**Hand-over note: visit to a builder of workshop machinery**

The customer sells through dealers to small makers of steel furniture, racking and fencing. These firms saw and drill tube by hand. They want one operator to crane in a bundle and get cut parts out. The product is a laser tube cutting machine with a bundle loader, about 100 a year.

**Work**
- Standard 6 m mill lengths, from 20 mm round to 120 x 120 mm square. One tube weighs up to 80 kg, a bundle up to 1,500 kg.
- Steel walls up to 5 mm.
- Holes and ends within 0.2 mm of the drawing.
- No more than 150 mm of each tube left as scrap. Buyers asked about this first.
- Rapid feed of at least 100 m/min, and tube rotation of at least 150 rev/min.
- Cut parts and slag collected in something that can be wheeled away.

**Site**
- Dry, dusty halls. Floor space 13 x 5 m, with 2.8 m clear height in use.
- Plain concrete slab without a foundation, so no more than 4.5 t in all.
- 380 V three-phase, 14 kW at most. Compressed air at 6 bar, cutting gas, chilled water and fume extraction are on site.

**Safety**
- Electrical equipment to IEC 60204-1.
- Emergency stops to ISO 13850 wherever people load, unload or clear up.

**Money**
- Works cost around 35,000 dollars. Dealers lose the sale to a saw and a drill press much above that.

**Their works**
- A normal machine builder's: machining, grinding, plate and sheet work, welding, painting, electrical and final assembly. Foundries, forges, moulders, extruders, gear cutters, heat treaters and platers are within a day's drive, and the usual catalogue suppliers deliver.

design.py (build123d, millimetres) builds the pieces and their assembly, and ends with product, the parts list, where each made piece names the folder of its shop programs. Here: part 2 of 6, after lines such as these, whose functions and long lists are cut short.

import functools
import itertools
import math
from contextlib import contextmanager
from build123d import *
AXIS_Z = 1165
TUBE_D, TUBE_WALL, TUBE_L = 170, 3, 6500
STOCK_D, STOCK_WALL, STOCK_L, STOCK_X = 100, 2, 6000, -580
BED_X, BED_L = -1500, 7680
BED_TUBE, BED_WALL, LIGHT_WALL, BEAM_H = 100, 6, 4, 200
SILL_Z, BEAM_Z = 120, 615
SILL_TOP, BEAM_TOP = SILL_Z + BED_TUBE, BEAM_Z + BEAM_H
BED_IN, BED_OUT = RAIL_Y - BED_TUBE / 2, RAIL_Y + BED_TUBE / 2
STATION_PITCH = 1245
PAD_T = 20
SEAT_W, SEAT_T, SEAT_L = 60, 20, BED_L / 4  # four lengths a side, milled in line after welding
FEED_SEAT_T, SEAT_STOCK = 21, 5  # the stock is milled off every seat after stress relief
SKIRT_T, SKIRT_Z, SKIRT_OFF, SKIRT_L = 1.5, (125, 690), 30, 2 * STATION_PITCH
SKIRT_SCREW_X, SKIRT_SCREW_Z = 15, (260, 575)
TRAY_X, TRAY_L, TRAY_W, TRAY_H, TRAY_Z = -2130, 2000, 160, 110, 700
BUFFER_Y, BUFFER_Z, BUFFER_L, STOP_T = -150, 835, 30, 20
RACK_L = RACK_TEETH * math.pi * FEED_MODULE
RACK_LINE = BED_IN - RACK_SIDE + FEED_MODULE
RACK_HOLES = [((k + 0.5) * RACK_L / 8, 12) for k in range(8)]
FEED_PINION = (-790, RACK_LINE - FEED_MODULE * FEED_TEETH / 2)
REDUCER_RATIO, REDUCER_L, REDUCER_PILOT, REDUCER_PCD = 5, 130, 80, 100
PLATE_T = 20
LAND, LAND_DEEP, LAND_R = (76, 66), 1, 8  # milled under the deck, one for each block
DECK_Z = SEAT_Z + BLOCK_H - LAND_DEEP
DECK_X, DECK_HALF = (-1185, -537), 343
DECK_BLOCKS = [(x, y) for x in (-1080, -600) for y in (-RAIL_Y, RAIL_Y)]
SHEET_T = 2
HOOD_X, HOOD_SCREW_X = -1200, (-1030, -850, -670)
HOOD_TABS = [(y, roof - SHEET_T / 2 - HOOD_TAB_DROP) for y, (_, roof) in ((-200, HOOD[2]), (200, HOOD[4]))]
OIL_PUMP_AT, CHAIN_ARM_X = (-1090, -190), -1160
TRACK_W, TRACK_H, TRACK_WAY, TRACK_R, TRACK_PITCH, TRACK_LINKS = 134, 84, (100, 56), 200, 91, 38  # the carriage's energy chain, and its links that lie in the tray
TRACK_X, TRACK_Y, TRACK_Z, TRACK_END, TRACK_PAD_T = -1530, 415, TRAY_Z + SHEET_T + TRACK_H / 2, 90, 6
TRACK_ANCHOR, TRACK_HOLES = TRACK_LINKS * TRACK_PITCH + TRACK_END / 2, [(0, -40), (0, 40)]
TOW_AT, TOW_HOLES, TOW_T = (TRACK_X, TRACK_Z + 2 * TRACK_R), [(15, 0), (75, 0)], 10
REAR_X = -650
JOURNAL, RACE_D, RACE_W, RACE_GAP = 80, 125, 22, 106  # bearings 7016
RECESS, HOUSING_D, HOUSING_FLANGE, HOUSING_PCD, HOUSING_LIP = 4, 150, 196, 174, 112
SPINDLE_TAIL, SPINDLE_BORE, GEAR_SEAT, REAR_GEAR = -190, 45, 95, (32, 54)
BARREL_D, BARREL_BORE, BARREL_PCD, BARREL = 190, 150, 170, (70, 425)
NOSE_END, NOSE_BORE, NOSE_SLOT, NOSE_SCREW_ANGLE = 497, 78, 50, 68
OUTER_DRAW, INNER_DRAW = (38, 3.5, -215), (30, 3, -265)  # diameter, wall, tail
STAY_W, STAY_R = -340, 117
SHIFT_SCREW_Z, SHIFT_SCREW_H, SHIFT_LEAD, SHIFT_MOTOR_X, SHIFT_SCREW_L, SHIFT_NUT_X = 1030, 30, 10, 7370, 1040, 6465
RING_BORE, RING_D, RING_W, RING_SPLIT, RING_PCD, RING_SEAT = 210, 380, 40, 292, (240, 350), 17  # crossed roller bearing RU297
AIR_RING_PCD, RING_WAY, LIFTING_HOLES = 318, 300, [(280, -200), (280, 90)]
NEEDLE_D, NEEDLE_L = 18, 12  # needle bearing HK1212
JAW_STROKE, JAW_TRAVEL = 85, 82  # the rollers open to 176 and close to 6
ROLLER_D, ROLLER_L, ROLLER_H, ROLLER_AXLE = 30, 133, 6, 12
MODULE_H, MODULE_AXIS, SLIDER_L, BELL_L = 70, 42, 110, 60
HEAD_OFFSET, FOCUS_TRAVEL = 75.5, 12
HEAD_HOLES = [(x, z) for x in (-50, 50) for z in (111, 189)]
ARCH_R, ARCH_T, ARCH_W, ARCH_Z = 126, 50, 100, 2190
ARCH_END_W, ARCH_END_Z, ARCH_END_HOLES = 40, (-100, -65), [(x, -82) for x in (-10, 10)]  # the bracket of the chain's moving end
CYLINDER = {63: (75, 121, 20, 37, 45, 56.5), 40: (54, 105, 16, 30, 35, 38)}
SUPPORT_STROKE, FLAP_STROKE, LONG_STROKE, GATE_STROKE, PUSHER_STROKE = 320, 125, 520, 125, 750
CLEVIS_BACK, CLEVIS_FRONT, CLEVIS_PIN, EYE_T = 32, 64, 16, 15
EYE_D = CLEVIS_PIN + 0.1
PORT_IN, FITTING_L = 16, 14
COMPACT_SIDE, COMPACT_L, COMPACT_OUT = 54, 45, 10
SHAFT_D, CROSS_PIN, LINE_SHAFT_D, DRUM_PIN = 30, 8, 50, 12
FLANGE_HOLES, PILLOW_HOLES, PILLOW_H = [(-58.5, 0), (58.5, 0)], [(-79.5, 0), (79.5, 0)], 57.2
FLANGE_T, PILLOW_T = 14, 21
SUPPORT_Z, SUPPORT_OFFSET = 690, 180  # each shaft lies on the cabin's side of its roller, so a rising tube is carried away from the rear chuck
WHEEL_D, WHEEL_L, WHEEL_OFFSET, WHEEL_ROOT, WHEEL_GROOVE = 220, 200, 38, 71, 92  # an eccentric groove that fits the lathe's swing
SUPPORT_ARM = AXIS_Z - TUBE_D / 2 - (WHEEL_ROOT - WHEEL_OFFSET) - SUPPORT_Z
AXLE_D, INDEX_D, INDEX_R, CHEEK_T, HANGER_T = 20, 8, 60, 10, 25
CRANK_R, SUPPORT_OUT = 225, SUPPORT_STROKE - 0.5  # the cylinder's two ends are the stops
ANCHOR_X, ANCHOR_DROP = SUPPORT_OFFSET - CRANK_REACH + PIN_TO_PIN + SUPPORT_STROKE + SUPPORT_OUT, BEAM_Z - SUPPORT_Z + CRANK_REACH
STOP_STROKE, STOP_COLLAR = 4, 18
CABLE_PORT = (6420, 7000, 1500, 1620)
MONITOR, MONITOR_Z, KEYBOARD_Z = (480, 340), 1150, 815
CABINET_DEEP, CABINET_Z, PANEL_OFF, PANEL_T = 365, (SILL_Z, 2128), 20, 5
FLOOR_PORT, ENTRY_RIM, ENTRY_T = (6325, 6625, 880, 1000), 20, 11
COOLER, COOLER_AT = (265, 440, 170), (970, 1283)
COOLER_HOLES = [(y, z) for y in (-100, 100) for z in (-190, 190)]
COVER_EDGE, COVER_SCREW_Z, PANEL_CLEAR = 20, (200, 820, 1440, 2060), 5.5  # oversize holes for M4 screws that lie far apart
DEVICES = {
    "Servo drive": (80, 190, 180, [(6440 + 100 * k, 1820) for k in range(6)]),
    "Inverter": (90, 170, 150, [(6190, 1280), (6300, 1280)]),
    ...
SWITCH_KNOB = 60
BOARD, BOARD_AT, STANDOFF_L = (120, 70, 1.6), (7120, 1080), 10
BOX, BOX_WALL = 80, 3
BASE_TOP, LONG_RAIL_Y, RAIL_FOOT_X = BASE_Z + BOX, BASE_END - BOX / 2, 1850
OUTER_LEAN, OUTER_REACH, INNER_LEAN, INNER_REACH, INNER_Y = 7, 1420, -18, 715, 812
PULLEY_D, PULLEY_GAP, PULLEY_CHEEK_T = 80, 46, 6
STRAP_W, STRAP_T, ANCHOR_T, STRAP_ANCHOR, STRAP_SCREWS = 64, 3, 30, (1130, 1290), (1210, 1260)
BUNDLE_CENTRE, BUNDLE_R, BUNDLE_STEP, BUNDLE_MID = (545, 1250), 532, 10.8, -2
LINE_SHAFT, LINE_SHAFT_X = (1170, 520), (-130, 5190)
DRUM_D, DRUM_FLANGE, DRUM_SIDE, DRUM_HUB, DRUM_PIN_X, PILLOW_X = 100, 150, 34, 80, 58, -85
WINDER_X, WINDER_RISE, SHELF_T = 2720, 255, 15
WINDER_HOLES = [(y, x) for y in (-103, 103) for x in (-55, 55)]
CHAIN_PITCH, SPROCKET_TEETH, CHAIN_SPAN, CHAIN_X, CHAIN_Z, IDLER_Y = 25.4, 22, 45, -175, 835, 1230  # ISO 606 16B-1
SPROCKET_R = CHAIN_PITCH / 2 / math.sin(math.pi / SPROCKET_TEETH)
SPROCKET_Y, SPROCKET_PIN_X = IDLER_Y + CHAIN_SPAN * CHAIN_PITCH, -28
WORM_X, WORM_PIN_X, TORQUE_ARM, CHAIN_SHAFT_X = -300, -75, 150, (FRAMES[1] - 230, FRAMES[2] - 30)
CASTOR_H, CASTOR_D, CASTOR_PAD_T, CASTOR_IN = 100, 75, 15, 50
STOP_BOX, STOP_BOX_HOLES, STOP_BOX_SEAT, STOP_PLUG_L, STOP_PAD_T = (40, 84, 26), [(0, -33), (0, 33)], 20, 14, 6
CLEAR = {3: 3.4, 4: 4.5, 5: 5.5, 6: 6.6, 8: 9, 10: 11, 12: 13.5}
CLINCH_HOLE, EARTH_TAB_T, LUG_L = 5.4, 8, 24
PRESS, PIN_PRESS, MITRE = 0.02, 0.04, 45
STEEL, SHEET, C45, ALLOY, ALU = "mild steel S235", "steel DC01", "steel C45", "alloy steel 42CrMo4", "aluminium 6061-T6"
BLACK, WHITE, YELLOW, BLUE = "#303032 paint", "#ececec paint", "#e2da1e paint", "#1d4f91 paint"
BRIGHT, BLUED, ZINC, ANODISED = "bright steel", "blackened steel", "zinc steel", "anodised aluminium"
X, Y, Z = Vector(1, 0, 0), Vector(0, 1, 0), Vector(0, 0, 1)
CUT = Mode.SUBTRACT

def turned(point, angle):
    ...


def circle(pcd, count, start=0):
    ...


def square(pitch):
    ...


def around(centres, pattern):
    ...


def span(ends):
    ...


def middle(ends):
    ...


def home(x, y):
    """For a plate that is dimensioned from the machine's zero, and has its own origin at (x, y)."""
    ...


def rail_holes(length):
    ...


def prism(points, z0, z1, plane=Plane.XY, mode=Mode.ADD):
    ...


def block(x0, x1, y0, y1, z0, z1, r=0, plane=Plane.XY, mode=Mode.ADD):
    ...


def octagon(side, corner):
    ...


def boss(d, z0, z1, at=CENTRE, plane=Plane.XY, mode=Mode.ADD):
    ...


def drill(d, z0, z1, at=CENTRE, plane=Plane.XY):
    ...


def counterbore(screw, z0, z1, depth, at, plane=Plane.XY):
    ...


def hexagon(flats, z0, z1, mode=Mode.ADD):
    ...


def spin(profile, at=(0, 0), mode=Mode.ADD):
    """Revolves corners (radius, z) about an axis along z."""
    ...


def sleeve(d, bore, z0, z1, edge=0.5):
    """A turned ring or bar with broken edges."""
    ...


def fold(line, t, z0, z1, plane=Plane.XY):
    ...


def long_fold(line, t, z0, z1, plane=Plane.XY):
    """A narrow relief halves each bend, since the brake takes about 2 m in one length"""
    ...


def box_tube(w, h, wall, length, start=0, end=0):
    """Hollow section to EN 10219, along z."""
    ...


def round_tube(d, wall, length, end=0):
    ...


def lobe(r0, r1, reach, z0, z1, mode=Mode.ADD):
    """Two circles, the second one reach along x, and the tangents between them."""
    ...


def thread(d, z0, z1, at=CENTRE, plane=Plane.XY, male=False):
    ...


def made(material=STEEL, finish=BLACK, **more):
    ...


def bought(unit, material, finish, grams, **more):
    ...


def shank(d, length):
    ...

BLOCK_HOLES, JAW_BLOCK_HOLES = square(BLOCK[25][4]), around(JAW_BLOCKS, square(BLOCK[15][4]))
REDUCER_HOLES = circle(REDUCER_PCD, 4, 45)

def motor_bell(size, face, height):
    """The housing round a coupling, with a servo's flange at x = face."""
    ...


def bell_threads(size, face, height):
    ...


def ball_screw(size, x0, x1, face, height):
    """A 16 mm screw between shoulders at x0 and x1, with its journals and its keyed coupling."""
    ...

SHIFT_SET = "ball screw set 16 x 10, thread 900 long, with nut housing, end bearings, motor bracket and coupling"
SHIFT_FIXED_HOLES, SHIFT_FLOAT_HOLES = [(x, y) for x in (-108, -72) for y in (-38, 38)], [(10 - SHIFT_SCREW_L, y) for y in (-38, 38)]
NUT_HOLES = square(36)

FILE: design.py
@bought(SHIFT_SET, "bearing steel", BRIGHT, 1700)
def make_shift_spindle():
    with BuildPart() as screw:
        ball_screw(80, 20 - SHIFT_SCREW_L, -2 * BELL_L, 0, SHIFT_SCREW_H)
    return screw.part


@bought(SHIFT_SET, "steel", BLUED, 1500, threads=bell_threads(80, 0, SHIFT_SCREW_H))
def make_shift_fixed_bearing():
    with BuildPart() as bracket:
        block(-2 * BELL_L, -BELL_L, -48, 48, 0, 10)
        block(-2 * BELL_L, -BELL_L, -28, 28, 10, SHIFT_SCREW_H + 26)
        motor_bell(80, 0, SHIFT_SCREW_H)
        drill(12, -2 * BELL_L, 0, [(0, SHIFT_SCREW_H)], Plane.YZ)
        drill(CLEAR[6], 0, 10, SHIFT_FIXED_HOLES)
    return bracket.part


@bought(SHIFT_SET, "steel", BLUED, 400)
def make_shift_floating_bearing():
    with BuildPart() as support:
        block(-SHIFT_SCREW_L, 20 - SHIFT_SCREW_L, -48, 48, 0, 10)
        block(-SHIFT_SCREW_L, 20 - SHIFT_SCREW_L, -22, 22, 10, SHIFT_SCREW_H + 20)
        drill(12, -SHIFT_SCREW_L, 0, [(0, SHIFT_SCREW_H)], Plane.YZ)
        drill(CLEAR[6], 0, 10, SHIFT_FLOAT_HOLES)
    return support.part


@bought(SHIFT_SET, "steel", BRIGHT, 700, threads=thread(6, 2 * SHIFT_SCREW_H, 2 * SHIFT_SCREW_H - 12, NUT_HOLES))
def make_shift_ball_nut():
    with BuildPart() as nut:
        block(-25, 25, -26, 26, 6, 2 * SHIFT_SCREW_H)
        boss(46, 25, 35, [(0, SHIFT_SCREW_H)], Plane.YZ)
        drill(16.1, -25, 35, [(0, SHIFT_SCREW_H)], Plane.YZ)
        drill(6, 2 * SHIFT_SCREW_H - 12, 2 * SHIFT_SCREW_H, NUT_HOLES)
    return nut.part


# ---------------------------------------------------------------- Bearings

def race(bore, split, z0, z1, play=0):
    r, mid = split / 2 + play, (z0 + z1) / 2
    return [(bore / 2, z0), (r, z0), (r, mid - 3), (r + 3, mid), (r, mid + 3), (r, z1), (bore / 2, z1)]


def locking_collar(d, shaft, screw, grub):
    sleeve(d, shaft, grub - screw / 2 - 2, grub + screw / 2 + 2)
    drill(screw, 0, d / 2, [(0, grub)], Plane.YZ)


FLANGE_GRUB, PILLOW_GRUB = 37, 26
SPINDLE_BEARING = "sealed angular contact ball bearing 7016, 80 x 125 x 22, matched back to back with light preload"
CHUCK_BEARING = "bolted crossed roller bearing 210 x 380 x 40, static 281 kN"
FLANGE_BEARING = "two-bolt flange bearing, series 206, bore 30, with set-screw collar"
PILLOW_BLOCK = "plummer block bearing, series 210, bore 50, with set-screw collar"
RING_INNER_HOLES, RING_OUTER_HOLES = circle(RING_PCD[0], 16), circle(RING_PCD[1], 16)


@bought(SPINDLE_BEARING, "bearing steel", "ground steel", 370)
def make_spindle_bearing_inner_ring():
    with BuildPart() as ring:
        spin(race(JOURNAL, 100, 0, RACE_W))
    return ring.part


@bought(SPINDLE_BEARING, "bearing steel", "ground steel", 480)
def make_spindle_bearing_outer_ring():
    with BuildPart() as ring:
        sleeve(RACE_D, 0, 0, RACE_W, 1)
        spin(race(0, 100, 0, RACE_W, 0.05), mode=CUT)
    return ring.part


@bought(CHUCK_BEARING, "bearing steel", "ground steel", 9405, threads=thread(12, RING_W, 0, RING_INNER_HOLES))
def make_chuck_bearing_inner_ring():
    with BuildPart() as ring:
        spin(race(RING_BORE, RING_SPLIT, 0, RING_W))
        drill(12, 0, RING_W, RING_INNER_HOLES)
    return ring.part


@bought(CHUCK_BEARING, "bearing steel", "ground steel", 11895)
def make_chuck_bearing_outer_ring():
    with BuildPart() as ring:
        sleeve(RING_D - 0.04, 0, 0, RING_W, 1)
        spin(race(0, RING_SPLIT, 0, RING_W, 0.1), mode=CUT)
        counterbore(12, 0, RING_W, 13, RING_OUTER_HOLES)
    return ring.part


@bought(FLANGE_BEARING, "cast iron", "green paint", 760)
def make_flange_bearing_housing():
    with BuildPart() as housing:
        for x, _ in FLANGE_HOLES:
            lobe(40, 15.5, x, 0, FLANGE_T)
        boss(76, FLANGE_T, 31)
        spin(race(0, 40, 0, 36, 0.05), mode=CUT)
        drill(16, 0, FLANGE_T, FLANGE_HOLES)
    return housing.part


@bought(FLANGE_BEARING, "bearing steel 100Cr6", BRIGHT, 140, threads=thread(6, 22, 15, [(0, FLANGE_GRUB)], Plane.YZ))
def make_flange_bearing_inner_ring():
    with BuildPart() as ring:
        spin(race(SHAFT_D, 40, 2, 34))
        locking_collar(44, SHAFT_D, 6, FLANGE_GRUB)
    return ring.part


@bought(PILLOW_BLOCK, "cast iron", "green paint", 2000)
def make_pillow_block_housing():
    with BuildPart() as housing:
        block(-103, 103, -PILLOW_H, PILLOW_T - PILLOW_H, -30, 30)
        prism([(-62, PILLOW_T - PILLOW_H), (62, PILLOW_T - PILLOW_H), (54, 10), (-54, 10)], -18, 18)
        boss(112, -18, 18)
        spin(race(0, 64, -19, 19, 0.05), mode=CUT)
        drill(20, 0, PILLOW_H, PILLOW_HOLES, Plane.XZ)
    return housing.part


@bought(PILLOW_BLOCK, "bearing steel 100Cr6", BRIGHT, 600, threads=thread(10, 35, 25, [(0, PILLOW_GRUB)], Plane.YZ))
def make_pillow_block_inner_ring():
    with BuildPart() as ring:
        spin(race(LINE_SHAFT_D, 64, -19, 20))
        locking_collar(70, LINE_SHAFT_D, 10, PILLOW_GRUB)
    return ring.part


@bought("bearing lock nut KM16, M80 x 2, with locking insert", "steel", BLUED, 400, threads=thread(JOURNAL, 0, 15))
def make_spindle_lock_nut():
    with BuildPart() as nut:
        spin([(JOURNAL / 2, 0), (52.5, 0), (52.5, 11), (47.5, 15), (JOURNAL / 2, 15)])
        with PolarLocations(52.5, 4):
            Box(7, 8, 30, mode=CUT)
    return nut.part


@bought("index plunger M12, pin 8", "steel", BLUED, 50, threads=thread(12, 0, -CHEEK_T, male=True))
def make_index_plunger():
    with BuildPart() as plunger:
        spin([(0, -20), (3.95, -20), (3.95, -CHEEK_T), (6, -CHEEK_T), (6, 0), (9, 0), (9, 6), (5, 6), (5, 14), (14, 18), (14, 28, 4), (0, 28)])
    return plunger.part


@bought("needle bearing HK1212, 12 x 18 x 12", "bearing steel", BRIGHT, 9)
def make_needle_bearing():
    with BuildPart() as cup:
        sleeve(NEEDLE_D, ROLLER_AXLE + 0.04, 0, NEEDLE_L, 0.3)
    return cup.part


# ---------------------------------------------------------------- Air: a rod points to +z, and is modelled drawn in

def cylinder_barrel(bore, stroke):
    side, dead, rod, _, collar, _ = CYLINDER[bore]
    back = -dead - stroke
    prism(octagon(side - 3, 0.2 * side), back + 33, -33)
    for z in (back, -33):
        block(-side / 2, side / 2, -side / 2, side / 2, z, z + 33, 5)
    boss(collar, 0, 20)
    drill(bore, back + 33, -33)
    drill(rod + 0.1, -33, 20)
    boss(14, side / 2, side / 2 + FITTING_L, [(0, -PORT_IN), (0, back + PORT_IN)], Plane.XZ)  # push-in fittings


def cylinder_rod(bore, stroke):
    _, dead, rod, out, _, _ = CYLINDER[bore]
    boss(bore - 0.1, 33 - dead - stroke, -33 - stroke)
    boss(rod, -33 - stroke, out)


def clevis(z0, z1, slot, pin):
    block(-16, 16, -16, 16, z0, z1)
    block(-8, 8, -16, 16, *slot, mode=CUT)
    drill(CLEVIS_PIN, -16, 16, [(0, pin)], Plane.YZ)


def swing_barrel(stroke):
    back = -CYLINDER[63][1] - stroke
    cylinder_barrel(63, stroke)
    clevis(back - 48, back, (back - 48, back - 4), back - CLEVIS_BACK)


def swing_rod(stroke):
    out = CYLINDER[63][3]
    cylinder_rod(63, stroke)
    clevis(out, out + 80, (out + 12, out + 80), out + CLEVIS_FRONT)


def long_barrel(stroke):
    cylinder_barrel(40, stroke)
    drill(6, -16, 0, LONG_HOLES)


def long_rod(stroke):
    cylinder_rod(40, stroke)
    drill(8, LONG_OUT - 16, LONG_OUT)


SUPPORT_CYLINDER, FLAP_CYLINDER = (f"ISO air cylinder 63 x {stroke} with rear clevis and rod clevis, cushioned, magnetic piston, 1870 N at 6 bar" for stroke in (SUPPORT_STROKE, FLAP_STROKE))
LONG_CYLINDER, PUSHER_CYLINDER = (f"ISO air cylinder 40 x {stroke}, female rod end, cushioned, magnetic piston, 754 N at 6 bar" for stroke in (LONG_STROKE, PUSHER_STROKE))
LONG_OUT, LONG_HOLES = CYLINDER[40][3], square(CYLINDER[40][5])


@bought(SUPPORT_CYLINDER, "aluminium", ANODISED, 2600)
def make_support_cylinder_barrel():
    with BuildPart() as barrel:
        swing_barrel(SUPPORT_STROKE)
    return barrel.part


@bought(SUPPORT_CYLINDER, "steel C45", "chrome", 1400)
def make_support_cylinder_rod():
    with BuildPart() as rod:
        swing_rod(SUPPORT_STROKE)
    return rod.part


@bought(FLAP_CYLINDER, "aluminium", ANODISED, 2050)
def make_flap_cylinder_barrel():
    with BuildPart() as barrel:
        swing_barrel(FLAP_STROKE)
    return barrel.part


@bought(FLAP_CYLINDER, "steel C45", "chrome", 1100)
def make_flap_cylinder_rod():
    with BuildPart() as rod:
        swing_rod(FLAP_STROKE)
    return rod.part


@bought(LONG_CYLINDER, "aluminium", ANODISED, 1900, threads=thread(6, 0, -16, LONG_HOLES))
def make_long_cylinder_barrel():
    with BuildPart() as barrel:
        long_barrel(LONG_STROKE)
    return barrel.part


@bought(LONG_CYLINDER, "steel C45", "chrome", 1050, threads=thread(8, LONG_OUT, LONG_OUT - 16))
def make_long_cylinder_rod():
    with BuildPart() as rod:
        long_rod(LONG_STROKE)
    return rod.part


@bought(PUSHER_CYLINDER, "aluminium", ANODISED, 2400, threads=thread(6, 0, -16, LONG_HOLES))
def make_pusher_cylinder_barrel():
    with BuildPart() as barrel:
        long_barrel(PUSHER_STROKE)
    return barrel.part


@bought(PUSHER_CYLINDER, "steel C45", "chrome", 1400, threads=thread(8, LONG_OUT, LONG_OUT - 16))
def make_pusher_cylinder_rod():
    with BuildPart() as rod:
        long_rod(PUSHER_STROKE)
    return rod.part


def compact_holes(stroke):
    return [(-7, 19), (7 - COMPACT_L - stroke, -19)]


def compact_barrel(stroke):
    """A free-mount cylinder lies on z = 0, with its rod toward +x."""
    back, axis = -COMPACT_L - stroke, [(0, COMPACT_SIDE / 2)]
    block(-COMPACT_SIDE / 2, COMPACT_SIDE / 2, 0, COMPACT_SIDE, back, 0, 2, Plane.YZ)
    drill(40, back + 14, -14, axis, Plane.YZ)
    drill(16.1, -14, 0, axis, Plane.YZ)
    counterbore(6, 0, COMPACT_SIDE, 13, compact_holes(stroke))


def compact_rod(stroke):
    axis = [(0, COMPACT_SIDE / 2)]
    boss(39.9, 14 - COMPACT_L - stroke, -14 - stroke, axis, Plane.YZ)
    boss(16, -14 - stroke, COMPACT_OUT, axis, Plane.YZ)
    drill(8, COMPACT_OUT - 16, COMPACT_OUT, axis, Plane.YZ)


CLAMP_CYLINDER, GATE_CYLINDER = (f"free-mount air cylinder 40 x {stroke}, magnetic piston, check valve, 754 N at 6 bar" for stroke in (JAW_STROKE, GATE_STROKE))
COMPACT_THREAD = thread(8, COMPACT_OUT, COMPACT_OUT - 16, [(0, COMPACT_SIDE / 2)], Plane.YZ)


@bought(CLAMP_CYLINDER, "aluminium", ANODISED, 620)
def make_clamp_cylinder_barrel():
    with BuildPart() as barrel:
        compact_barrel(JAW_STROKE)
    return barrel.part


@bought(CLAMP_CYLINDER, "steel C45", "chrome", 220, threads=COMPACT_THREAD)
def make_clamp_cylinder_rod():
    with BuildPart() as rod:
        compact_rod(JAW_STROKE)
    return rod.part


@bought(GATE_CYLINDER, "aluminium", ANODISED, 820)
def make_gate_cylinder_barrel():
    with BuildPart() as barrel:
        compact_barrel(GATE_STROKE)
    return barrel.part


@bought(GATE_CYLINDER, "steel C45", "chrome", 290, threads=COMPACT_THREAD)
def make_gate_cylinder_rod():
    with BuildPart() as rod:
        compact_rod(GATE_STROKE)
    return rod.part


ROTARY_CYLINDER = "hollow rotary air cylinder, two pistons 150 x 15, with check valves and rotary union, 9400 N at 6 bar"
AIR_RING = "hollow rotary air union, four passages, bore 200"
AIR_RING_HOLES = circle(AIR_RING_PCD, 4, 34)


@bought(ROTARY_CYLINDER, "aluminium", ANODISED, 5600, threads=thread(JOURNAL, SPINDLE_TAIL + 26, SPINDLE_TAIL))
def make_rotary_cylinder_body():
    with BuildPart() as body:
        spin([(40, SPINDLE_TAIL + 26), (60, SPINDLE_TAIL + 26), (60, -188), (85, -188), (85, -302), (45, -302), (45, -314.8), (35, -314.8), (35, -395.2), (45, -395.2), (45, -403), (21.05, -403),
              (21.05, -290), (75, -290), (75, -250), (21.05, -250), (21.05, -240), (75, -240), (75, -200), (25.05, -200), (25.05, SPINDLE_TAIL), (40, SPINDLE_TAIL)])
    return body.part


@bought(ROTARY_CYLINDER, "aluminium", ANODISED, 1150, threads=thread(OUTER_DRAW[0], -192, OUTER_DRAW[2]))
def make_outer_piston():
    with BuildPart() as piston:
        spin([(19, -192), (25, -192), (25, -201.2), (74.95, -201.2), (74.95, -225.5), (15.5, -225.5), (15.5, OUTER_DRAW[2]), (19, OUTER_DRAW[2])])
    return piston.part


@bought(ROTARY_CYLINDER, "aluminium", ANODISED, 1300, threads=thread(INNER_DRAW[0], -241, INNER_DRAW[2]))
def make_inner_piston():
    with BuildPart() as piston:
        spin([(15, -241), (21, -241), (21, -251.2), (74.95, -251.2), (74.95, -275.5), (21, -275.5), (21, -380), (12, -380), (12, INNER_DRAW[2]), (15, INNER_DRAW[2])])
    return piston.part


@bought(ROTARY_CYLINDER, "aluminium", "black paint", 2000)
def make_rotary_union():
    with BuildPart() as union:
        spin([(35.05, -315), (60, -315), (60, -415), (20, -415), (20, -435), (16, -435), (16, -406), (48, -406), (48, -395), (35.05, -395)])  # ends in the fume spigot
        block(-15, 15, -STAY_R - 13, -55, STAY_W - 10, STAY_W)
        drill(CLEAR[8], STAY_W - 10, STAY_W, [(0, -STAY_R)])
    return union.part


@bought(AIR_RING, "aluminium", ANODISED, 2400)
def make_air_ring_stator():
    with BuildPart() as ring:
        sleeve(334, 268.2, -30, 0)
        drill(CLEAR[6], -30, 0, AIR_RING_HOLES)
    return ring.part


@bought(AIR_RING, "aluminium", ANODISED, 3000)
def make_air_ring_rotor():
    with BuildPart() as ring:
        sleeve(268, 200, -30, RING_SEAT)
        drill(CLEAR[12], -30, RING_SEAT, RING_INNER_HOLES[2::4])
    return ring.part


@bought("shoulder screw ISO 7379 10 x 26, M8", "steel", BLUED, 30, threads=thread(8, 0, -13, male=True))
def make_shoulder_screw():
    with BuildPart() as screw:
        spin([*shank(8, 13), (4, 0), (4.98, 0), (4.98, 26.2), (8, 26.2), (8, 33), (0, 33)])
        hexagon(5, 29, 33, CUT)
    return screw.part


# ---------------------------------------------------------------- Cutting head: the nozzle's tip is the origin

HEAD = "autofocus fibre laser cutting head 3 kW, QBH, 24 V focus servo with encoder, capacitive height sensor"
FOCUS_Z = 150


@bought(HEAD, "aluminium", ANODISED, 3250)
def make_cutting_head_body():
    with BuildPart() as head:
        prism(octagon(68, 10), 45, 275)
        block(-38, 38, 28, HEAD_OFFSET, 103, 322, 4)  # focus motor and its driver
        for z in (111, 189):
            block(-60, 60, z - 9, z + 9, -HEAD_OFFSET, 10 - HEAD_OFFSET, 5, Plane.XZ)
        drill(6.5, -HEAD_OFFSET, 10 - HEAD_OFFSET, HEAD_HOLES, Plane.XZ)
        spin([(0, 18), (20, 18), (20, 28), (18, 28), (27, 45), (22, 275), (22, 336), (17, 336), (17, 352), (14, 364), (0, 364)])  # lock ring, sensor cone, fibre socket
        for z in (80, 223):
            block(-28, 28, -37, -20, z, z + 19)  # window drawers
        boss(13, 37, 46, [(-20, 89), (20, 89)], Plane.XZ)
        for y, z in ((-8, 258), (12, 258), (-8, 182), (-8, 132), (10, 70)):  # four water elbows and the gas inlet
            boss(9, 34, 50, [(y, z)], Plane.YZ)
            boss(12, z - 6, z + 26, [(49, y)])
        spin([(0, 18), (5, 18), (13, 80), (13, FOCUS_Z - 22), (20, FOCUS_Z - 22), (20, FOCUS_Z + 22), (13, FOCUS_Z + 22), (13, 240), (3, 335), (0, 335)], mode=CUT)  # the beam's way
    return head.part


@bought(HEAD, "glass", "clear", 60)
def make_focus_lens():
    with BuildPart() as lens:
        spin([(0, -4), (15, -1.5), (15, -10), (19.95, -10), (19.95, 10), (15, 10), (15, 1.5), (0, 4)])
    return lens.part


@bought(HEAD, "ceramic", "white plastic", 20)
def make_ceramic_ring():
    with BuildPart() as ring:
        sleeve(25, 10, 11, 18)
    return ring.part


@bought(HEAD, "copper", "copper", 25)
def make_nozzle():
    with BuildPart() as nozzle:
        spin([(1, 0), (2.5, 0), (14, 8), (14, 11), (5, 11)])
    return nozzle.part


ARCH_HOLES = [(y, -85) for y in (-62, 62)]
HEAD_CHAIN = "energy chain 50 x 100, bend radius 150, with both end brackets"
ARCH_END_SIDE = Plane((0, HEAD_OFFSET, 0), X, -Y)


@bought(HEAD_CHAIN, "PA6-GF30", "#303032 plastic", 1300)
def make_head_energy_chain():
    outer, half = ARCH_R + ARCH_T, ARCH_W / 2
    bow = lambda r0, r1: [(-r1, -100), (-r1, r1, r1), (r1, r1, r1), (r1, -100), (r0, -100), (r0, r0, r0), (-r0, r0, r0), (-r0, -100)]
    with BuildPart() as chain:
        prism(bow(ARCH_R, outer), -half, half, Plane.XZ)
        prism(bow(ARCH_R + 5, outer - 5), 8 - half, half - 8, Plane.XZ, CUT)
        for angle in range(10, 180, 20):  # gaps between the cross bars
            prism([turned(p, angle) for p in ((100, -8), (200, -14), (200, 14), (100, 8))], 8 - half, half - 8, Plane.XZ, CUT)
        for side in (-half - 1.5, half):  # the links' pivots
            boss(22, side, side + 1.5, circle(ARCH_R + outer, 18)[:10], Plane.XZ)
        block(-ARCH_R - 4, -ARCH_R, -72, 72, -100, -70)
        drill(CLEAR[6], -ARCH_R - 4, -ARCH_R, ARCH_HOLES, Plane.YZ)
    return chain.part


@bought(HEAD_CHAIN, "aluminium", ANODISED, 80, threads=thread(6, 0, 16, ARCH_END_HOLES, ARCH_END_SIDE))
def make_head_energy_chain_end():  # takes the last link along with the head
    with BuildPart() as bracket:
        block(-ARCH_END_W / 2, ARCH_END_W / 2, ARCH_W / 2 + 2, HEAD_OFFSET, *ARCH_END_Z)
        drill(6, 0, 18, ARCH_END_HOLES, ARCH_END_SIDE)
    return bracket.part


# The upper run carries itself over half the feed's travel, on deep, precambered side links
FEED_CHAIN = (f"heavy-duty energy chain igus E4.56 or equal, {TRACK_WAY[0]} x {TRACK_WAY[1]} inside, {TRACK_W} x {TRACK_H} outside, R{TRACK_R}, 46 links of {TRACK_PITCH}, "
              "self-supporting over 4 m with a fill of 2 kg/m, with separators, steel end brackets and strain relief")
TRACK_SEAT, TOW_SIDE = TRACK_PAD_T + 3 - TRACK_H / 2, Plane((0, DECK_HALF - TRACK_Y, 2 * TRACK_R), X, Y)


@bought(FEED_CHAIN, "PA6-GF30", "#303032 plastic", 11600)
def make_feed_energy_chain_run():
    long, (wide, high) = TRACK_LINKS * TRACK_PITCH, (side / 2 for side in TRACK_WAY)
    with BuildPart() as chain:
        block(0, long, -TRACK_W / 2, TRACK_W / 2, -TRACK_H / 2, TRACK_H / 2)
        block(0, long, -wide, wide, -high, high, mode=CUT)
        with Locations((long / 2, 0)), GridLocations(TRACK_PITCH, 0, TRACK_LINKS, 1):
            Box(TRACK_PITCH / 2, 2 * wide, TRACK_H, mode=CUT)  # gaps between the cross bars
        block(long - 10, long + TRACK_END, -wide, wide, TRACK_PAD_T - TRACK_H / 2, TRACK_SEAT)  # fixed end
        drill(CLEAR[6], -TRACK_H / 2, 0, around([(TRACK_ANCHOR, 0)], TRACK_HOLES))
    return chain.part


@bought(FEED_CHAIN, "PA6-GF30", "#303032 plastic", 2700, threads=thread(6, 0, 16, TOW_HOLES, TOW_SIDE))
def make_feed_energy_chain_bow():
    bow = lambda h, x: [(x, -h), (-TRACK_R - h, -h, TRACK_R + h), (-TRACK_R - h, 2 * TRACK_R + h, TRACK_R + h), (x, 2 * TRACK_R + h)]
    half, deep, (wide, high) = TRACK_W / 2 + 3, TRACK_H / 2 - 1, (side / 2 for side in TRACK_WAY)
    with BuildPart() as chain:
        prism(bow(deep, TRACK_END) + bow(-deep, TRACK_END)[::-1], -half, half, Plane.XZ)
        prism(bow(high, TRACK_END) + bow(-high, TRACK_END)[::-1], -wide, wide, Plane.XZ, CUT)
        for angle in range(103, 220, 26):  # gaps between the cross bars
            prism(around([(0, TRACK_R)], [turned(p, angle) for p in ((150, -17), (250, -28), (250, 28), (150, 17))]), -wide, wide, Plane.XZ, CUT)
        block(-TRACK_R, TRACK_END, -TRACK_W / 2 - 1, TRACK_W / 2 + 1, -TRACK_H / 2, TRACK_H / 2 + 1, mode=CUT)
        block(0, TRACK_END, -20, 20, 0, TRACK_Y - DECK_HALF - half, plane=TOW_SIDE)  # moving end
        drill(6, 0, 16, TOW_HOLES, TOW_SIDE)
    return chain.part


# ---------------------------------------------------------------- Loader drives: the shaft lies along z, and y is up

WINDER = "parallel-shaft geared motor 380 V 1.5 kW, 150:1, 1300 N m at its hollow shaft 50, with shrink disc, spring brake and encoder"
WORM = "worm geared motor 380 V 0.55 kW, size 63, 60:1, hollow shaft 30, with torque arm and encoder"
WINDER_FOOT = LINE_SHAFT[1] - BASE_TOP - BOX - SHELF_T

@bought(WINDER, "cast iron", BLUE, 44000)
def make_strap_gearmotor_case():
    with BuildPart() as case:
        block(-85, 85, 15 - WINDER_FOOT, WINDER_RISE - 50, -80, 80, 25)
        block(-75, 75, 100, WINDER_RISE + 65, -20, 80, 20)
        block(-118, 118, -WINDER_FOOT, 15 - WINDER_FOOT, -75, 75)
        spin([(0, 80), (82, 80), (82, 95), (72, 95), (72, 250), (92, 250), (92, 350, 25), (0, 350)], (0, WINDER_RISE))  # motor and fan cowl
        prism(around([(0, WINDER_RISE)], [turned(p, a) for a in range(0, 360, 20) for p in ((70, -3), (86, -2), (86, 2), (70, 3))]), 100, 250)  # cooling ribs
        block(-125, -60, WINDER_RISE - 35, WINDER_RISE + 65, 90, 190, 8)  # terminal box
        drill(70.1, -80, 80)
        drill(142, -15.2, 15.2)
        drill(CLEAR[12], WINDER_FOOT - 15, WINDER_FOOT, WINDER_HOLES, Plane.XZ)
    return case.part


@bought(WINDER, "steel", BRIGHT, 6500)
def make_strap_gearmotor_output():
    with BuildPart() as output:
        boss(70, -80, 88)
        boss(140, -15, 15)
        boss(110, 88, 118)  # shrink disc
        boss(10, 118, 122, circle(86, 10))
        drill(LINE_SHAFT_D + 0.04, -80, 88)
        drill(LINE_SHAFT_D - PIN_PRESS, 88, 118)  # as the tightened disc squeezes it
    return output.part


@bought(WORM, "aluminium", "#303032 paint", 13000)
def make_chain_gearmotor_case():
    with BuildPart() as case:
        block(-105, 72, -75, 72, -52, 52, 20)
        boss(125, 75, 290, [(-63, 0)], Plane.XZ)
        block(-155, -115, -200, -120, -40, 40, 6)  # terminal box
        lobe(50, 18, -TORQUE_ARM, 52, 60)
        drill(50.1, -60, 60)
        drill(104, -15.2, 15.2)
        drill(CLEAR[10], 52, 60, [(-TORQUE_ARM, 0)])
    return case.part


@bought(WORM, "steel", BRIGHT, 2200)
def make_chain_gearmotor_output():
    with BuildPart() as output:
        boss(50, WORM_PIN_X - 14, 56)
        boss(102, -15, 15)
        drill(SHAFT_D + 0.04, WORM_PIN_X - 14, 56)
        drill(CROSS_PIN, -30, 30, [(0, WORM_PIN_X)], Plane.XZ)
    return output.part


def sprocket_disc():
    boss(2 * SPROCKET_R + 10, -8, 8)
    drill(16.4, -8, 8, circle(2 * SPROCKET_R, SPROCKET_TEETH, 90))


@bought("sprocket 16B-1, 22 teeth, bore 30", "steel C45", BLUED, 3200)
def make_drive_sprocket():
    with BuildPart() as sprocket:
        sprocket_disc()
        boss(50, -42, -8)
        drill(SHAFT_D + 0.04, -42, 8)
        drill(CROSS_PIN, -30, 30, [(0, SPROCKET_PIN_X)], Plane.XZ)
    return sprocket.part


@bought("idler sprocket 16B-1, 22 teeth, with bearing, bore 20", "steel C45", BLUED, 2900)
def make_idler_sprocket():
    with BuildPart() as sprocket:
        sprocket_disc()
        boss(47, -10, 10)
        drill(AXLE_D + 0.05, -10, 10)
    return sprocket.part


@bought("roller chain 16B-1, simplex, 112 pitches", "steel", "grey steel", 7700)
def make_roller_chain():
    reach, bow = CHAIN_SPAN * CHAIN_PITCH, circle(2 * SPROCKET_R, SPROCKET_TEETH, 90)[:SPROCKET_TEETH // 2]
    half = bow + [(k * CHAIN_PITCH, -SPROCKET_R) for k in range(CHAIN_SPAN)]
    pins = half + [(reach - x, -y) for x, y in half]

    def edge(side):  # the plates are wide at each pin and waisted between
        for a, b in zip(pins, pins[1:] + pins[:1]):
            along = (Vector(*b) - Vector(*a)).normalized()
            for run, wide in ((5, 10.5), (CHAIN_PITCH / 2, 7), (CHAIN_PITCH - 5, 10.5)):
                yield tuple(Vector(*a) + along * run + along.cross(Z) * (side * wide))[:2]

    with BuildPart() as chain:
        for z in (-16, 8.5):
            prism(list(edge(1)), z, z + 7.5)
            prism(list(edge(-1)), z, z + 7.5, mode=CUT)
        boss(15.88, -8.5, 8.5, pins)
    return chain.part


def leaning(foot, lean, reach, off=0):
    """The (y, z) of a point along a leaning post."""
    y, z = turned((off, reach), lean)
    return foot + y, BASE_TOP + z


BUNDLE = around([BUNDLE_CENTRE], [turned((0, -BUNDLE_R), BUNDLE_MID + k * BUNDLE_STEP) for k in range(-3, 4)])
ANCHOR_FACE = BOX / 2 + ANCHOR_T


@bought("polyester webbing strap 64 x 3, 2 t", "fabric webbing", "#e2da1e fabric", 600)
def make_strap():
    h = STRAP_T / 2
    wheels = [(leaning(0, OUTER_LEAN, STRAP_SCREWS[0] - 25, -ANCHOR_FACE - h), 0), (leaning(0, OUTER_LEAN, STRAP_ANCHOR[1], 10 - ANCHOR_FACE), -10 - h),
              (leaning(0, OUTER_LEAN, OUTER_REACH), -PULLEY_D / 2 - h), ((300, 1120), 345), *((tube, STOCK_D / 2 + h) for tube in BUNDLE),
              (leaning(INNER_Y, INNER_LEAN, INNER_REACH), -PULLEY_D / 2 - h), (LINE_SHAFT, -DRUM_D / 2 - h)]  # centre and radius; clockwise turns are negative
    angles = [math.degrees(math.atan2(b[1] - a[1], b[0] - a[0]) - math.acos((r - s) / math.dist(a, b))) for (a, r), (b, s) in zip(wheels, wheels[1:])]
    angles.append(angles[-1] - 320)  # one of the four turns that lie on the drum
    spot = lambda k, angle, side: Vector(*wheels[k][0]) + Vector(*turned((wheels[k][1] + side, 0), angle))
    with BuildPart() as strap:
        with BuildSketch():
            with BuildLine():
                for side, (k, (a, b)) in itertools.product((-h, h), enumerate(zip(angles, angles[1:]))):
                    wrap = (b - a) % 360 if wheels[k + 1][1] > 0 else -((a - b) % 360)
                    Line(spot(k, a, side), spot(k + 1, a, side))
                    ThreePointArc(*(spot(k + 1, a + wrap * f, side) for f in (0, 0.5, 1)))
                for k in (0, -1):
                    Line(spot(k, angles[k], -h), spot(k, angles[k], h))
            make_face()
        extrude(amount=STRAP_W / 2, both=True)
        face = Plane((*leaning(0, OUTER_LEAN, 0, -ANCHOR_FACE), 0), x_dir=(*turned((0, 1), OUTER_LEAN), 0), z_dir=(*turned((-1, 0), OUTER_LEAN), 0))
        drill(CLEAR[8], -1, STRAP_T + 1, [(s, 0) for s in STRAP_SCREWS], face)
        drill(CLEAR[8], 0, DRUM_D, plane=Plane((*LINE_SHAFT, 0), X, Y))
    return strap.part


@bought("steel tube 100 x 2, 6 m, the stock", "steel", "#dcdcdc paint", 29000, prop=True)
def make_stock_tube():
    with BuildPart() as tube:
        round_tube(STOCK_D, STOCK_WALL, STOCK_L)
    return tube.part


@bought("steel tube 170 x 3, 6.5 m, the workpiece", "steel", BRIGHT, 80000, prop=True)
def make_work_tube():
    with BuildPart() as tube:
        round_tube(TUBE_D, TUBE_WALL, TUBE_L)
    return tube.part


CASTOR = "swivel castor 75 x 25, stem M10 x 14, 100 kg"
CASTOR_AXLE = [(28, CASTOR_D / 2 - CASTOR_H)]


@bought(CASTOR, "steel", ZINC, 190, threads=thread(10, 0, 14, male=True))
def make_castor_fork():
    with BuildPart() as fork:
        boss(10, 0, 14)
        boss(46, -14, 0)
        prism([(-22, -14), (24, -14), (42, -73, 8), (18, -73, 8)], -17, 17, Plane.XZ)
        block(-30, 50, -14, 14, -80, -18, mode=CUT)
        boss(8, -19, 19, CASTOR_AXLE, Plane.XZ)
    return fork.part


@bought(CASTOR, "PA6", "#3a3a3a plastic", 110)
def make_castor_wheel():
    with BuildPart() as wheel:
        boss(CASTOR_D, -12.5, 12.5, CASTOR_AXLE, Plane.XZ)
        fillet(wheel.edges().filter_by(GeomType.CIRCLE), 4)
        boss(20, -13.9, 13.9, CASTOR_AXLE, Plane.XZ)
        drill(8.1, -14, 14, CASTOR_AXLE, Plane.XZ)
    return wheel.part


# ---------------------------------------------------------------- Controls and switchgear

def device_holes(high):
    return [(0, -high / 2 - 8), (0, high / 2 + 8)]


def device(wide, high, deep, ribs=0):
    """A housing on z = 0 with a fixing ear above and below, and cooling slots in its face."""
    block(-wide / 2, wide / 2, -high / 2 - 16, high / 2 + 16, 0, 3, 3)
    block(-wide / 2, wide / 2, -high / 2, high / 2, 3, deep, 3)
    drill(CLEAR[5], 0, 3, device_holes(high))
    for k in range(ribs):
        block(-0.35 * wide, 0.35 * wide, 10 * k, 10 * k + 4, deep - 3, deep, mode=CUT)


@bought("servo drive 380 V 12 A, 30 A peak, EtherCAT, with safe torque off, quick stop input, dynamic brake, braking resistor and brake output", "aluminium", "#26282b plastic", 2100)
def make_servo_drive():
    with BuildPart() as drive:
        device(*DEVICES["Servo drive"][:3], 5)
    return drive.part


@bought("inverter 380 V 1.5 kW with brake output and cooling fan", "aluminium", "#55585c plastic", 1500)
def make_inverter():
    with BuildPart() as inverter:
        device(*DEVICES["Inverter"][:3], 4)
    return inverter.part


@bought("tube cutting CNC, EtherCAT master, 24 V 30 W", "aluminium", ANODISED, 1100)
def make_motion_controller():
    with BuildPart() as controller:
        device(*DEVICES["Motion controller"][:3], 4)
    return controller.part


@bought("power supply 380 V to 24 V 10 A 240 W", "aluminium", ANODISED, 1000)
def make_power_supply():
    with BuildPart() as supply:
        device(*DEVICES["Power supply"][:3], 3)
    return supply.part


@bought("safety relay 24 V, two channels, with instant contacts and contacts delayed by 0.3 s", "PA6", "yellow plastic", 300)
def make_safety_relay():
    with BuildPart() as relay:
        device(*DEVICES["Safety relay"][:3])
    return relay.part


@bought("six two-tier terminal blocks 2.5 mm2 on a rail, with end stops", "PA6", "grey plastic", 120)
def make_safety_terminals():
    with BuildPart() as terminals:
        device(*DEVICES["Safety terminals"][:3])
    return terminals.part


@bought("contactor 380 V 40 A, coil 24 V", "PA6", "grey plastic", 850)
def make_contactor():
    with BuildPart() as contactor:
        device(*DEVICES["Contactor"][:3])
    return contactor.part


@bought("main switch and circuit breaker 380 V 40 A, three poles, with extended rotary knob", "PA6", "white plastic", 900)
def make_main_breaker():
    deep, cover = DEVICES["Main breaker"][2], CABINET_DEEP - SHEET_T - PANEL_OFF - PANEL_T
    with BuildPart() as breaker:
        device(*DEVICES["Main breaker"][:3])
        boss(12, deep, cover - 15)  # extension shaft to the knob, which stands through the cover
        boss(SWITCH_KNOB, cover - 15, cover + 8)
        block(-7, 7, -27, 27, cover + 8, cover + 30, 5)
    return breaker.part


@bought("five three-pole circuit breakers 380 V on a rail: drives 25 A, laser 16 A, inverters 10 A, power supply 4 A, cooler 4 A", "PA6", "white plastic", 1900)
def make_branch_breakers():
    deep = DEVICES["Branch breakers"][2]
    with BuildPart() as row:
        device(*DEVICES["Branch breakers"][:3])
        for k in range(-2, 3):
            block(54 * k - 24, 54 * k + 24, 0, 8, deep, deep + 10)
    return row.part


@bought("earth bar with twelve terminals", "brass", "brass", 350)
def make_earth_bar():
    with BuildPart() as bar:
        device(*DEVICES["Earth bar"][:3])
    return bar.part


@bought("EtherCAT input block 24 V, sixteen inputs", "PA6", "grey plastic", 250)
def make_input_block():
    with BuildPart() as inputs:
        device(*DEVICES["Input block"][:3])
    return inputs.part


def entry_holes(port):
    return [(x, y) for x in (port[0] - ENTRY_RIM / 2, port[1] + ENTRY_RIM / 2) for y in port[2:]]


def entry_frame(port, axis, level):
    """It closes a port that lies across an axis, and grips each cable in a slit grommet."""
    at = home(middle(port[:2]), middle(port[2:]))
    block(port[0] - ENTRY_RIM, port[1] + ENTRY_RIM, port[2] - ENTRY_RIM, port[3] + ENTRY_RIM, 0, ENTRY_T, 8, at)
    drill(CLEAR[5], 0, ENTRY_T, entry_holes(port), at)
    for run in CABLES:
        for (_, a, _), (_, b, _) in zip(run["through"], run["through"][1:]):
            x, y = a[:axis] + a[axis + 1:]
            if (a[axis] - level) * (b[axis] - level) < 0 and port[0] < x < port[1] and port[2] < y < port[3]:
                drill(run["d"] + 0.2, 0, ENTRY_T, [(x, y)], at)


@bought("split cable entry frame 620 x 160 with grommets and strain relief", "PA6", "black plastic", 900)
def make_wall_entry_frame():
    with BuildPart() as frame:
        entry_frame(CABLE_PORT, 1, PANEL_Y)
    return frame.part


@bought("split cable entry frame 340 x 160 with grommets and strain relief", "PA6", "black plastic", 500)
def make_floor_entry_frame():
    with BuildPart() as frame:
        entry_frame(FLOOR_PORT, 2, CABINET_Z[0])
    return frame.part


@bought("valve terminal with regulator, eleven 5/2 solenoid valves and one 3/2 with throttled exhaust at 0.5 bar, 24 V 1 W each, and a proportional gas valve", "aluminium", ANODISED, 2600)
def make_valve_terminal():
    with BuildPart() as terminal:
        device(*DEVICES["Valve terminal"][:3], 2)
    return terminal.part


@bought("fibre laser source, water-cooled, 1.5 kW beam, 380 V", "steel", "#26282b paint", 32000)
def make_laser_source():
    with BuildPart() as source:
        device(*DEVICES["Laser source"][:3], 8)
    return source.part


JUNCTION, OIL_PUMP = (110, 100, 90), (90, 90, 140)


@bought("junction box with keyed plugs for power and encoders", "aluminium", "#303032 paint", 700)
def make_junction_box():
    with BuildPart() as box:
        device(*JUNCTION)
    return box.part


@bought("lubrication pump 24 V 10 W, 0.5 l", "PA6", "grey plastic", 1200)
def make_oil_pump():
    with BuildPart() as pump:
        device(*OIL_PUMP)
        boss(36, OIL_PUMP[2], OIL_PUMP[2] + 12)
    return pump.part


@bought("cabinet cooler 380 V 300 W", "steel", "#c9cac4 paint", 14000, threads=thread(6, 0, 12, COOLER_HOLES))
def make_cabinet_cooler():
    wide, high, deep = COOLER
    with BuildPart() as cooler:
        block(-wide / 2, wide / 2, -high / 2, high / 2, 0, deep)
        chamfer(cooler.edges().group_by(Axis.Z)[-1], 8)
        for k in range(9):
            block(-60, 80, 15 * k - 30, 15 * k - 22, deep - 6, deep, mode=CUT)  # intake louvres
        for k in range(5):
            block(-80, 80, high / 2 - 6, high / 2, 65 + 16 * k, 74 + 16 * k, mode=CUT)  # outlet
        block(20, 90, -135, -100, deep - 4, deep, mode=CUT)  # display
        drill(6, 0, 12, COOLER_HOLES)
    return cooler.part


STOP_BUTTON = "mushroom emergency stop switch for a 22 mm hole, 24 V, two NC contacts, with yellow plate"
BUTTON_THREAD = [{"male": True, "d": 22, "pitch": 1.5, "from": [0, 0, -13], "to": [0, 0, 0]}]
STOP_GUIDE = [(8, STOP_COLLAR), (8, 15), (10, 15), (10, 6), (0, 6)]
MUSHROOM = [(0, 6 + STOP_STROKE), (9.9, 6 + STOP_STROKE), (9.9, 15), (7.9, 15), (7.9, 23), (14, 23), (20, 27), (20, 39, 6), (0, 39)]


@bought(STOP_BUTTON, "PA6", "yellow plastic", 42, threads=BUTTON_THREAD)
def make_emergency_stop_body():
    with BuildPart() as body:
        spin([(0, -45), (10, -45), (10, -13), (11, -13), (11, 0), (35, 0), (35, 2), (15, 2), (15, STOP_COLLAR), *STOP_GUIDE])
    return body.part


@bought(STOP_BUTTON, "PA6", "red plastic", 14)
def make_emergency_stop_head():
    with BuildPart() as head:
        spin(MUSHROOM)
    return head.part


STOP_STATION = "mushroom emergency stop switch in a slim die-cast box, IP65, 24 V, two NC contacts, twist release, with keyed M12 plug"


@bought(STOP_STATION, "aluminium", YELLOW, 150)
def make_emergency_stop_station_body():
    wide, high, deep = STOP_BOX
    with BuildPart() as body:
        block(-wide / 2, wide / 2, -high / 2, high / 2, 0, deep, 5)
        boss(12, high / 2, high / 2 + STOP_PLUG_L, [(0, deep / 2)], Plane.XZ)
        spin([(0, deep), *around([(0, deep - STOP_COLLAR)], STOP_GUIDE)], mode=CUT)
        counterbore(5, 0, deep, deep - STOP_BOX_SEAT, STOP_BOX_HOLES)
    return body.part


@bought(STOP_STATION, "PA6", "red plastic", 14)
def make_emergency_stop_station_head():
    with BuildPart() as head:
        spin(MUSHROOM)
    return head.part


@bought("push button 22 mm, flush, 24 V, 1 NO", "stainless steel", "chrome", 35, threads=BUTTON_THREAD)
def make_push_button():
    with BuildPart() as button:
        spin([(0, -45), (10, -45), (10, -13), (11, -13), (11, 0), (14.5, 0), (14.5, 7), (11, 9), (11, 7), (0, 7)])
    return button.part


@bought("panel nut M22 x 1.5", "PA6", "grey plastic", 4, threads=[{"male": False, "d": 22, "pitch": 1.5, "from": [0, 0, 0], "to": [0, 0, 6]}])
def make_button_nut():
    with BuildPart() as nut:
        hexagon(28, 0, 6)
        drill(22, 0, 6)
    return nut.part


LATCH_HOLES = [(0, -42), (0, 42)]


@bought("flat swing-handle cabinet lock 110 x 28", "zinc", "chrome", 140, threads=thread(4, 0, 7, LATCH_HOLES))
def make_cabinet_lock():
    with BuildPart() as lock:
        block(-14, 14, -55, 55, 0, 9, 5)
        block(-9, 9, -48, 25, 9, 12, 4)
        boss(16, 9, 12, [(0, 40)])
        drill(4, 0, 7, LATCH_HOLES)
    return lock.part


@bought("panel monitor 21.5 inch 24 V 30 W on a tilting bracket, VESA 100", "ABS", "black plastic", 4200, threads=thread(4, 0, 10, square(100)))
def make_monitor_case():
    wide, high = MONITOR
    with BuildPart() as case:
        block(-70, 70, -70, 70, 0, 40)
        block(-wide / 2, wide / 2, -high / 2, high / 2, 0, 30, 6, Plane(Pos(0, 0, 28) * Rot(-8, 0, 0)))
        drill(4, 0, 10, square(100))
    return case.part


@bought("panel monitor 21.5 inch 24 V 30 W on a tilting bracket, VESA 100", "PC", "#2a35b0 plastic", 400)
def make_monitor_screen():
    wide, high = MONITOR
    with BuildPart() as screen:
        block(10 - wide / 2, wide / 2 - 10, 12 - high / 2, high / 2 - 10, 30, 31, 2, Plane(Pos(0, 0, 28) * Rot(-8, 0, 0)))
    return screen.part


KEYBOARD_HOLES = [(-170, 0), (70, 0)]


@bought("industrial keyboard, wireless", "ABS", "#3c3c3e plastic", 600, threads=thread(4, 0, 8, KEYBOARD_HOLES))
def make_keyboard():
    with BuildPart() as keyboard:
        block(-200, 100, -65, 65, 0, 12, 8)
        with Locations((-50, 0, 13)):
            with GridLocations(20, 22, 14, 5):
                Box(17, 18, 4)
        drill(4, 0, 8, KEYBOARD_HOLES)
    return keyboard.part


@bought("wireless mouse", "ABS", "#3c3c3e plastic", 80)
def make_mouse():
    with BuildPart() as mouse:
        block(-31, 31, -54, 54, 0, 30, 28)
        fillet(mouse.edges().group_by(Axis.Z)[-1], 20)
    return mouse.part


@bought("hexagon standoff M3 x 10, male and female", "brass", "brass", 2, threads=thread(3, STANDOFF_L, 3) + thread(3, 0, -5, male=True))
def make_standoff():
    with BuildPart() as standoff:
        hexagon(5.5, 0, STANDOFF_L)
        boss(3, -5, 0)
        drill(3, 3, STANDOFF_L)
    return standoff.part


# ---------------------------------------------------------------- Bed

@made()
def make_bed_beam():
    with BuildPart() as beam:
        box_tube(BED_TUBE, BEAM_H, BED_WALL, BED_L / 2)  # two lengths a side
    return beam.part


@made()
def make_bed_sill():
    with BuildPart() as sill:
        box_tube(BED_TUBE, BED_TUBE, LIGHT_WALL, BED_L / 2)
    return sill.part


@made()
def make_bed_post():
    with BuildPart() as post:
        box_tube(BED_TUBE, BED_TUBE, LIGHT_WALL, BEAM_Z - SILL_TOP)
    return post.part


@made()
def make_cross_member():
    with BuildPart() as member:
        box_tube(BED_TUBE, BED_TUBE, LIGHT_WALL, 2 * BED_IN)
    return member.part


@made()
def make_skirt_batten():
    with BuildPart() as batten:
        box_tube(60, SKIRT_OFF, LIGHT_WALL, BEAM_Z - SILL_TOP)
        drill(4, 0, SKIRT_OFF, [(x, z - SILL_TOP) for x in (-SKIRT_SCREW_X, SKIRT_SCREW_X) for z in SKIRT_SCREW_Z], Plane.XZ)
    return batten.part


def rail_seat(length, t):
    block(0, length, -SEAT_W / 2, SEAT_W / 2, 0, t)
    drill(6, 0, t, rail_holes(length))


@made()
def make_feed_rail_seat():
    with BuildPart() as seat:
        rail_seat(SEAT_L, FEED_SEAT_T)
    return seat.part


@made()
def make_rack_seat():
    with BuildPart() as seat:
        block(0, RACK_L, BED_IN - RACK_LINE - 25, BED_IN - RACK_LINE, -40, 0)
        drill(6, -20, 0, RACK_HOLES)
    return seat.part


@made()
def make_bed_foot_pad():
    with BuildPart() as pad:
        block(-35, 35, -35, 35, 0, PAD_T, 5)
        drill(24, 0, PAD_T)
    return pad.part


@made()
def make_earth_tab():
    with BuildPart() as tab:
        block(-15, 15, -LUG_L, 12, 0, EARTH_TAB_T, 4)
        drill(6, 0, EARTH_TAB_T)
    return tab.part


@made()
def make_station_pad():  # takes an emergency stop station
    with BuildPart() as pad:
        block(-STOP_BOX[0] / 2, STOP_BOX[0] / 2, -BED_TUBE / 2, BED_TUBE / 2, 0, STOP_PAD_T, 3)
        drill(5, 0, STOP_PAD_T, STOP_BOX_HOLES)
    return pad.part


@made()
def make_end_stop():
    high = BUFFER_Z - BEAM_Z - BED_TUBE
    with BuildPart() as stop:
        prism([(-35, -high), (80, -high), (80, 28, 8), (-35, 28, 8)], 0, STOP_T)
        drill(8, 0, STOP_T)
    return stop.part


SKIRT_HOLES = [(x, z - SKIRT_Z[0]) for x in (SKIRT_SCREW_X, STATION_PITCH + SKIRT_SCREW_X, SKIRT_L - SKIRT_SCREW_X) for z in SKIRT_SCREW_Z]


@made(SHEET, WHITE)
def make_bed_skirt():
    mid, high = SKIRT_T / 2, span(SKIRT_Z)
    with BuildPart() as skirt:
        long_fold([(0, 2 - SKIRT_OFF), (0, mid), (high, mid), (high, 2 - SKIRT_OFF)], SKIRT_T, 0.5, SKIRT_L - 0.5, Plane.YZ)
        drill(PANEL_CLEAR, 0, SKIRT_T, SKIRT_HOLES)
    return skirt.part


@made(SHEET, WHITE)
def make_cable_tray():
    with BuildPart() as tray:
        fold([(1, TRAY_H - 15), (1, 1), (TRAY_W, 1), (TRAY_W, TRAY_H)], SHEET_T, 0, TRAY_L)
    return tray.part


@made(SHEET)
def make_tray_end():
    with BuildPart() as plate:
        block(0, TRAY_W + 1, 0, TRAY_H, 0, SHEET_T, 4)
    return plate.part


@made(finish=WHITE)
def make_tray_pad():  # takes the energy chain's fixed end
    with BuildPart() as pad:
        block(-20, 20, -55, 55, 0, TRACK_PAD_T, 4)
        drill(6, 0, TRACK_PAD_T, TRACK_HOLES)
    return pad.part


# ---------------------------------------------------------------- Supports

@made()
def make_bearing_hanger():
    with BuildPart() as hanger:
        block(-82, 82, -45, 45, -HANGER_T, 0, 15)
        drill(12, -HANGER_T, 0, FLANGE_HOLES)
    return hanger.part


def eye(reach, foot=30):
    prism([(-foot, -reach), (foot, -reach), (16, -16), (16, 16, 16), (-16, 16, 16), (-16, -16)], -EYE_T / 2, EYE_T / 2)
    drill(EYE_D, -EYE_T, EYE_T)


@made()
def make_cylinder_anchor():
    with BuildPart() as anchor:
        eye(ANCHOR_DROP)
    return anchor.part


@made(finish=BRIGHT)
def make_support_shaft():
    half = BED_IN - HANGER_T - 3
    with BuildPart() as shaft:
        boss(SHAFT_D, -half, half)
    return shaft.part


@made()
def make_support_crank():
    with BuildPart() as crank:
        lobe(30, 16, CRANK_R, -EYE_T / 2, EYE_T / 2)
        drill(SHAFT_D + 0.3, -EYE_T, EYE_T)
        drill(EYE_D, -EYE_T, EYE_T, [(CRANK_R, 0)])
    return crank.part


@made()
def make_support_cheek():
    toe = SUPPORT_OFFSET + 35
    with BuildPart() as cheek:
        prism([(-40, -35, 30), (toe, -35, 30), (toe, 30, 30), (45, 60, 30), (55, SUPPORT_ARM - 45), (-55, SUPPORT_ARM - 45)], 0, CHEEK_T)
        boss(150, 0, CHEEK_T, [(0, SUPPORT_ARM - 45)])
        drill(SHAFT_D + 0.3, 0, CHEEK_T, [(SUPPORT_OFFSET, 0)])
        drill(CLEAR[10], 0, CHEEK_T, [(0, SUPPORT_ARM)])
        drill(12, 0, CHEEK_T, [(0, SUPPORT_ARM - INDEX_R)])
    return cheek.part


@made()
def make_support_web():
    with BuildPart() as web:
        box_tube(60, 120, LIGHT_WALL, WHEEL_L + 2)
    return web.part


def axle(length):
    sleeve(AXLE_D - 0.2, 0, -length / 2, length / 2)
    for z in (-length / 2, length / 2 - 26):
        drill(10, z, z + 26)


@made(C45, BLUED)
def make_support_axle():
    with BuildPart() as pin:
        axle(WHEEL_L + 2)
    return pin.part


@made("acetal (POM)", "white plastic")
def make_support_roller():
    with BuildPart() as roller:
        sleeve(WHEEL_D, AXLE_D, -WHEEL_L / 2, WHEEL_L / 2, 1)
        with Locations((0, -WHEEL_OFFSET)):
            Torus(WHEEL_ROOT + WHEEL_GROOVE, WHEEL_GROOVE, mode=CUT)
        drill(INDEX_D, WHEEL_L / 2 - 14, WHEEL_L / 2, circle(2 * INDEX_R, 16))
    return roller.part


# ---------------------------------------------------------------- Carriage

DECK_SCREWS, DECK_SUNK = around(DECK_BLOCKS, BLOCK_HOLES), 7 - LAND_DEEP
DECK_LANDS = [[(x - REAR_X + u * LAND[0] / 2, y + v * LAND[1] / 2, LAND_R) for u, v in ((-1, -1), (1, -1), (1, 1), (-1, 1))] for x, y in DECK_BLOCKS]
HOOD_SCREW_Z, HOOD_FRONT_Y = DECK_Z + PLATE_T / 2, (-150, 150)
HOOD_FRONT_SCREWS = [(y, HOOD_SCREW_Z) for y in HOOD_FRONT_Y] + HOOD_TABS
HOUSING_HOLES, BARREL_HOLES, NOSE_HOLES = circle(HOUSING_PCD, 6, 30), circle(BARREL_PCD, 8), circle(BARREL_PCD, 4, NOSE_SCREW_ANGLE)
DECK_TOOLING = [(x, y) for x in (-350, -30) for y in (-290, 290)]
DECK_BELOW = AXIS_Z - DECK_Z - PLATE_T


@made()
def make_carriage_deck():
    at = home(REAR_X, 0)
    with BuildPart() as deck:
        block(*DECK_X, -DECK_HALF, DECK_HALF, 0, PLATE_T, plane=at)
        for window in ((-880, -700, -240, -100), (-1140, -900, 60, 240), (-1140, -1030, -90, 20)):
            block(*window, 0, PLATE_T, 30, at, CUT)
        drill(REDUCER_PILOT, 0, PLATE_T, [FEED_PINION], at)
        drill(CLEAR[10], 0, PLATE_T, around([FEED_PINION], REDUCER_HOLES), at)
        for land in DECK_LANDS:
            prism(land, 0, LAND_DEEP, mode=CUT)
        counterbore(6, 0, PLATE_T, DECK_SUNK, DECK_SCREWS, at)
        drill(CLEAR[8], 0, PLATE_T, DECK_TOOLING)
        drill(5, 0, PLATE_T, around([OIL_PUMP_AT], device_holes(OIL_PUMP[1])), at)
        for y in (-DECK_HALF, DECK_HALF - 16):
            drill(6, y, y + 16, [(x - REAR_X, PLATE_T / 2) for x in HOOD_SCREW_X], Plane.XZ)
        drill(6, DECK_X[1] - REAR_X - 16, DECK_X[1] - REAR_X, [(y, PLATE_T / 2) for y in HOOD_FRONT_Y], Plane.YZ)
    return deck.part


def reducer_seat(centres):
    drill(REDUCER_PILOT, 0, PLATE_T, [(-centres, 0)])
    drill(CLEAR[10], 0, PLATE_T, around([(-centres, 0)], REDUCER_HOLES))
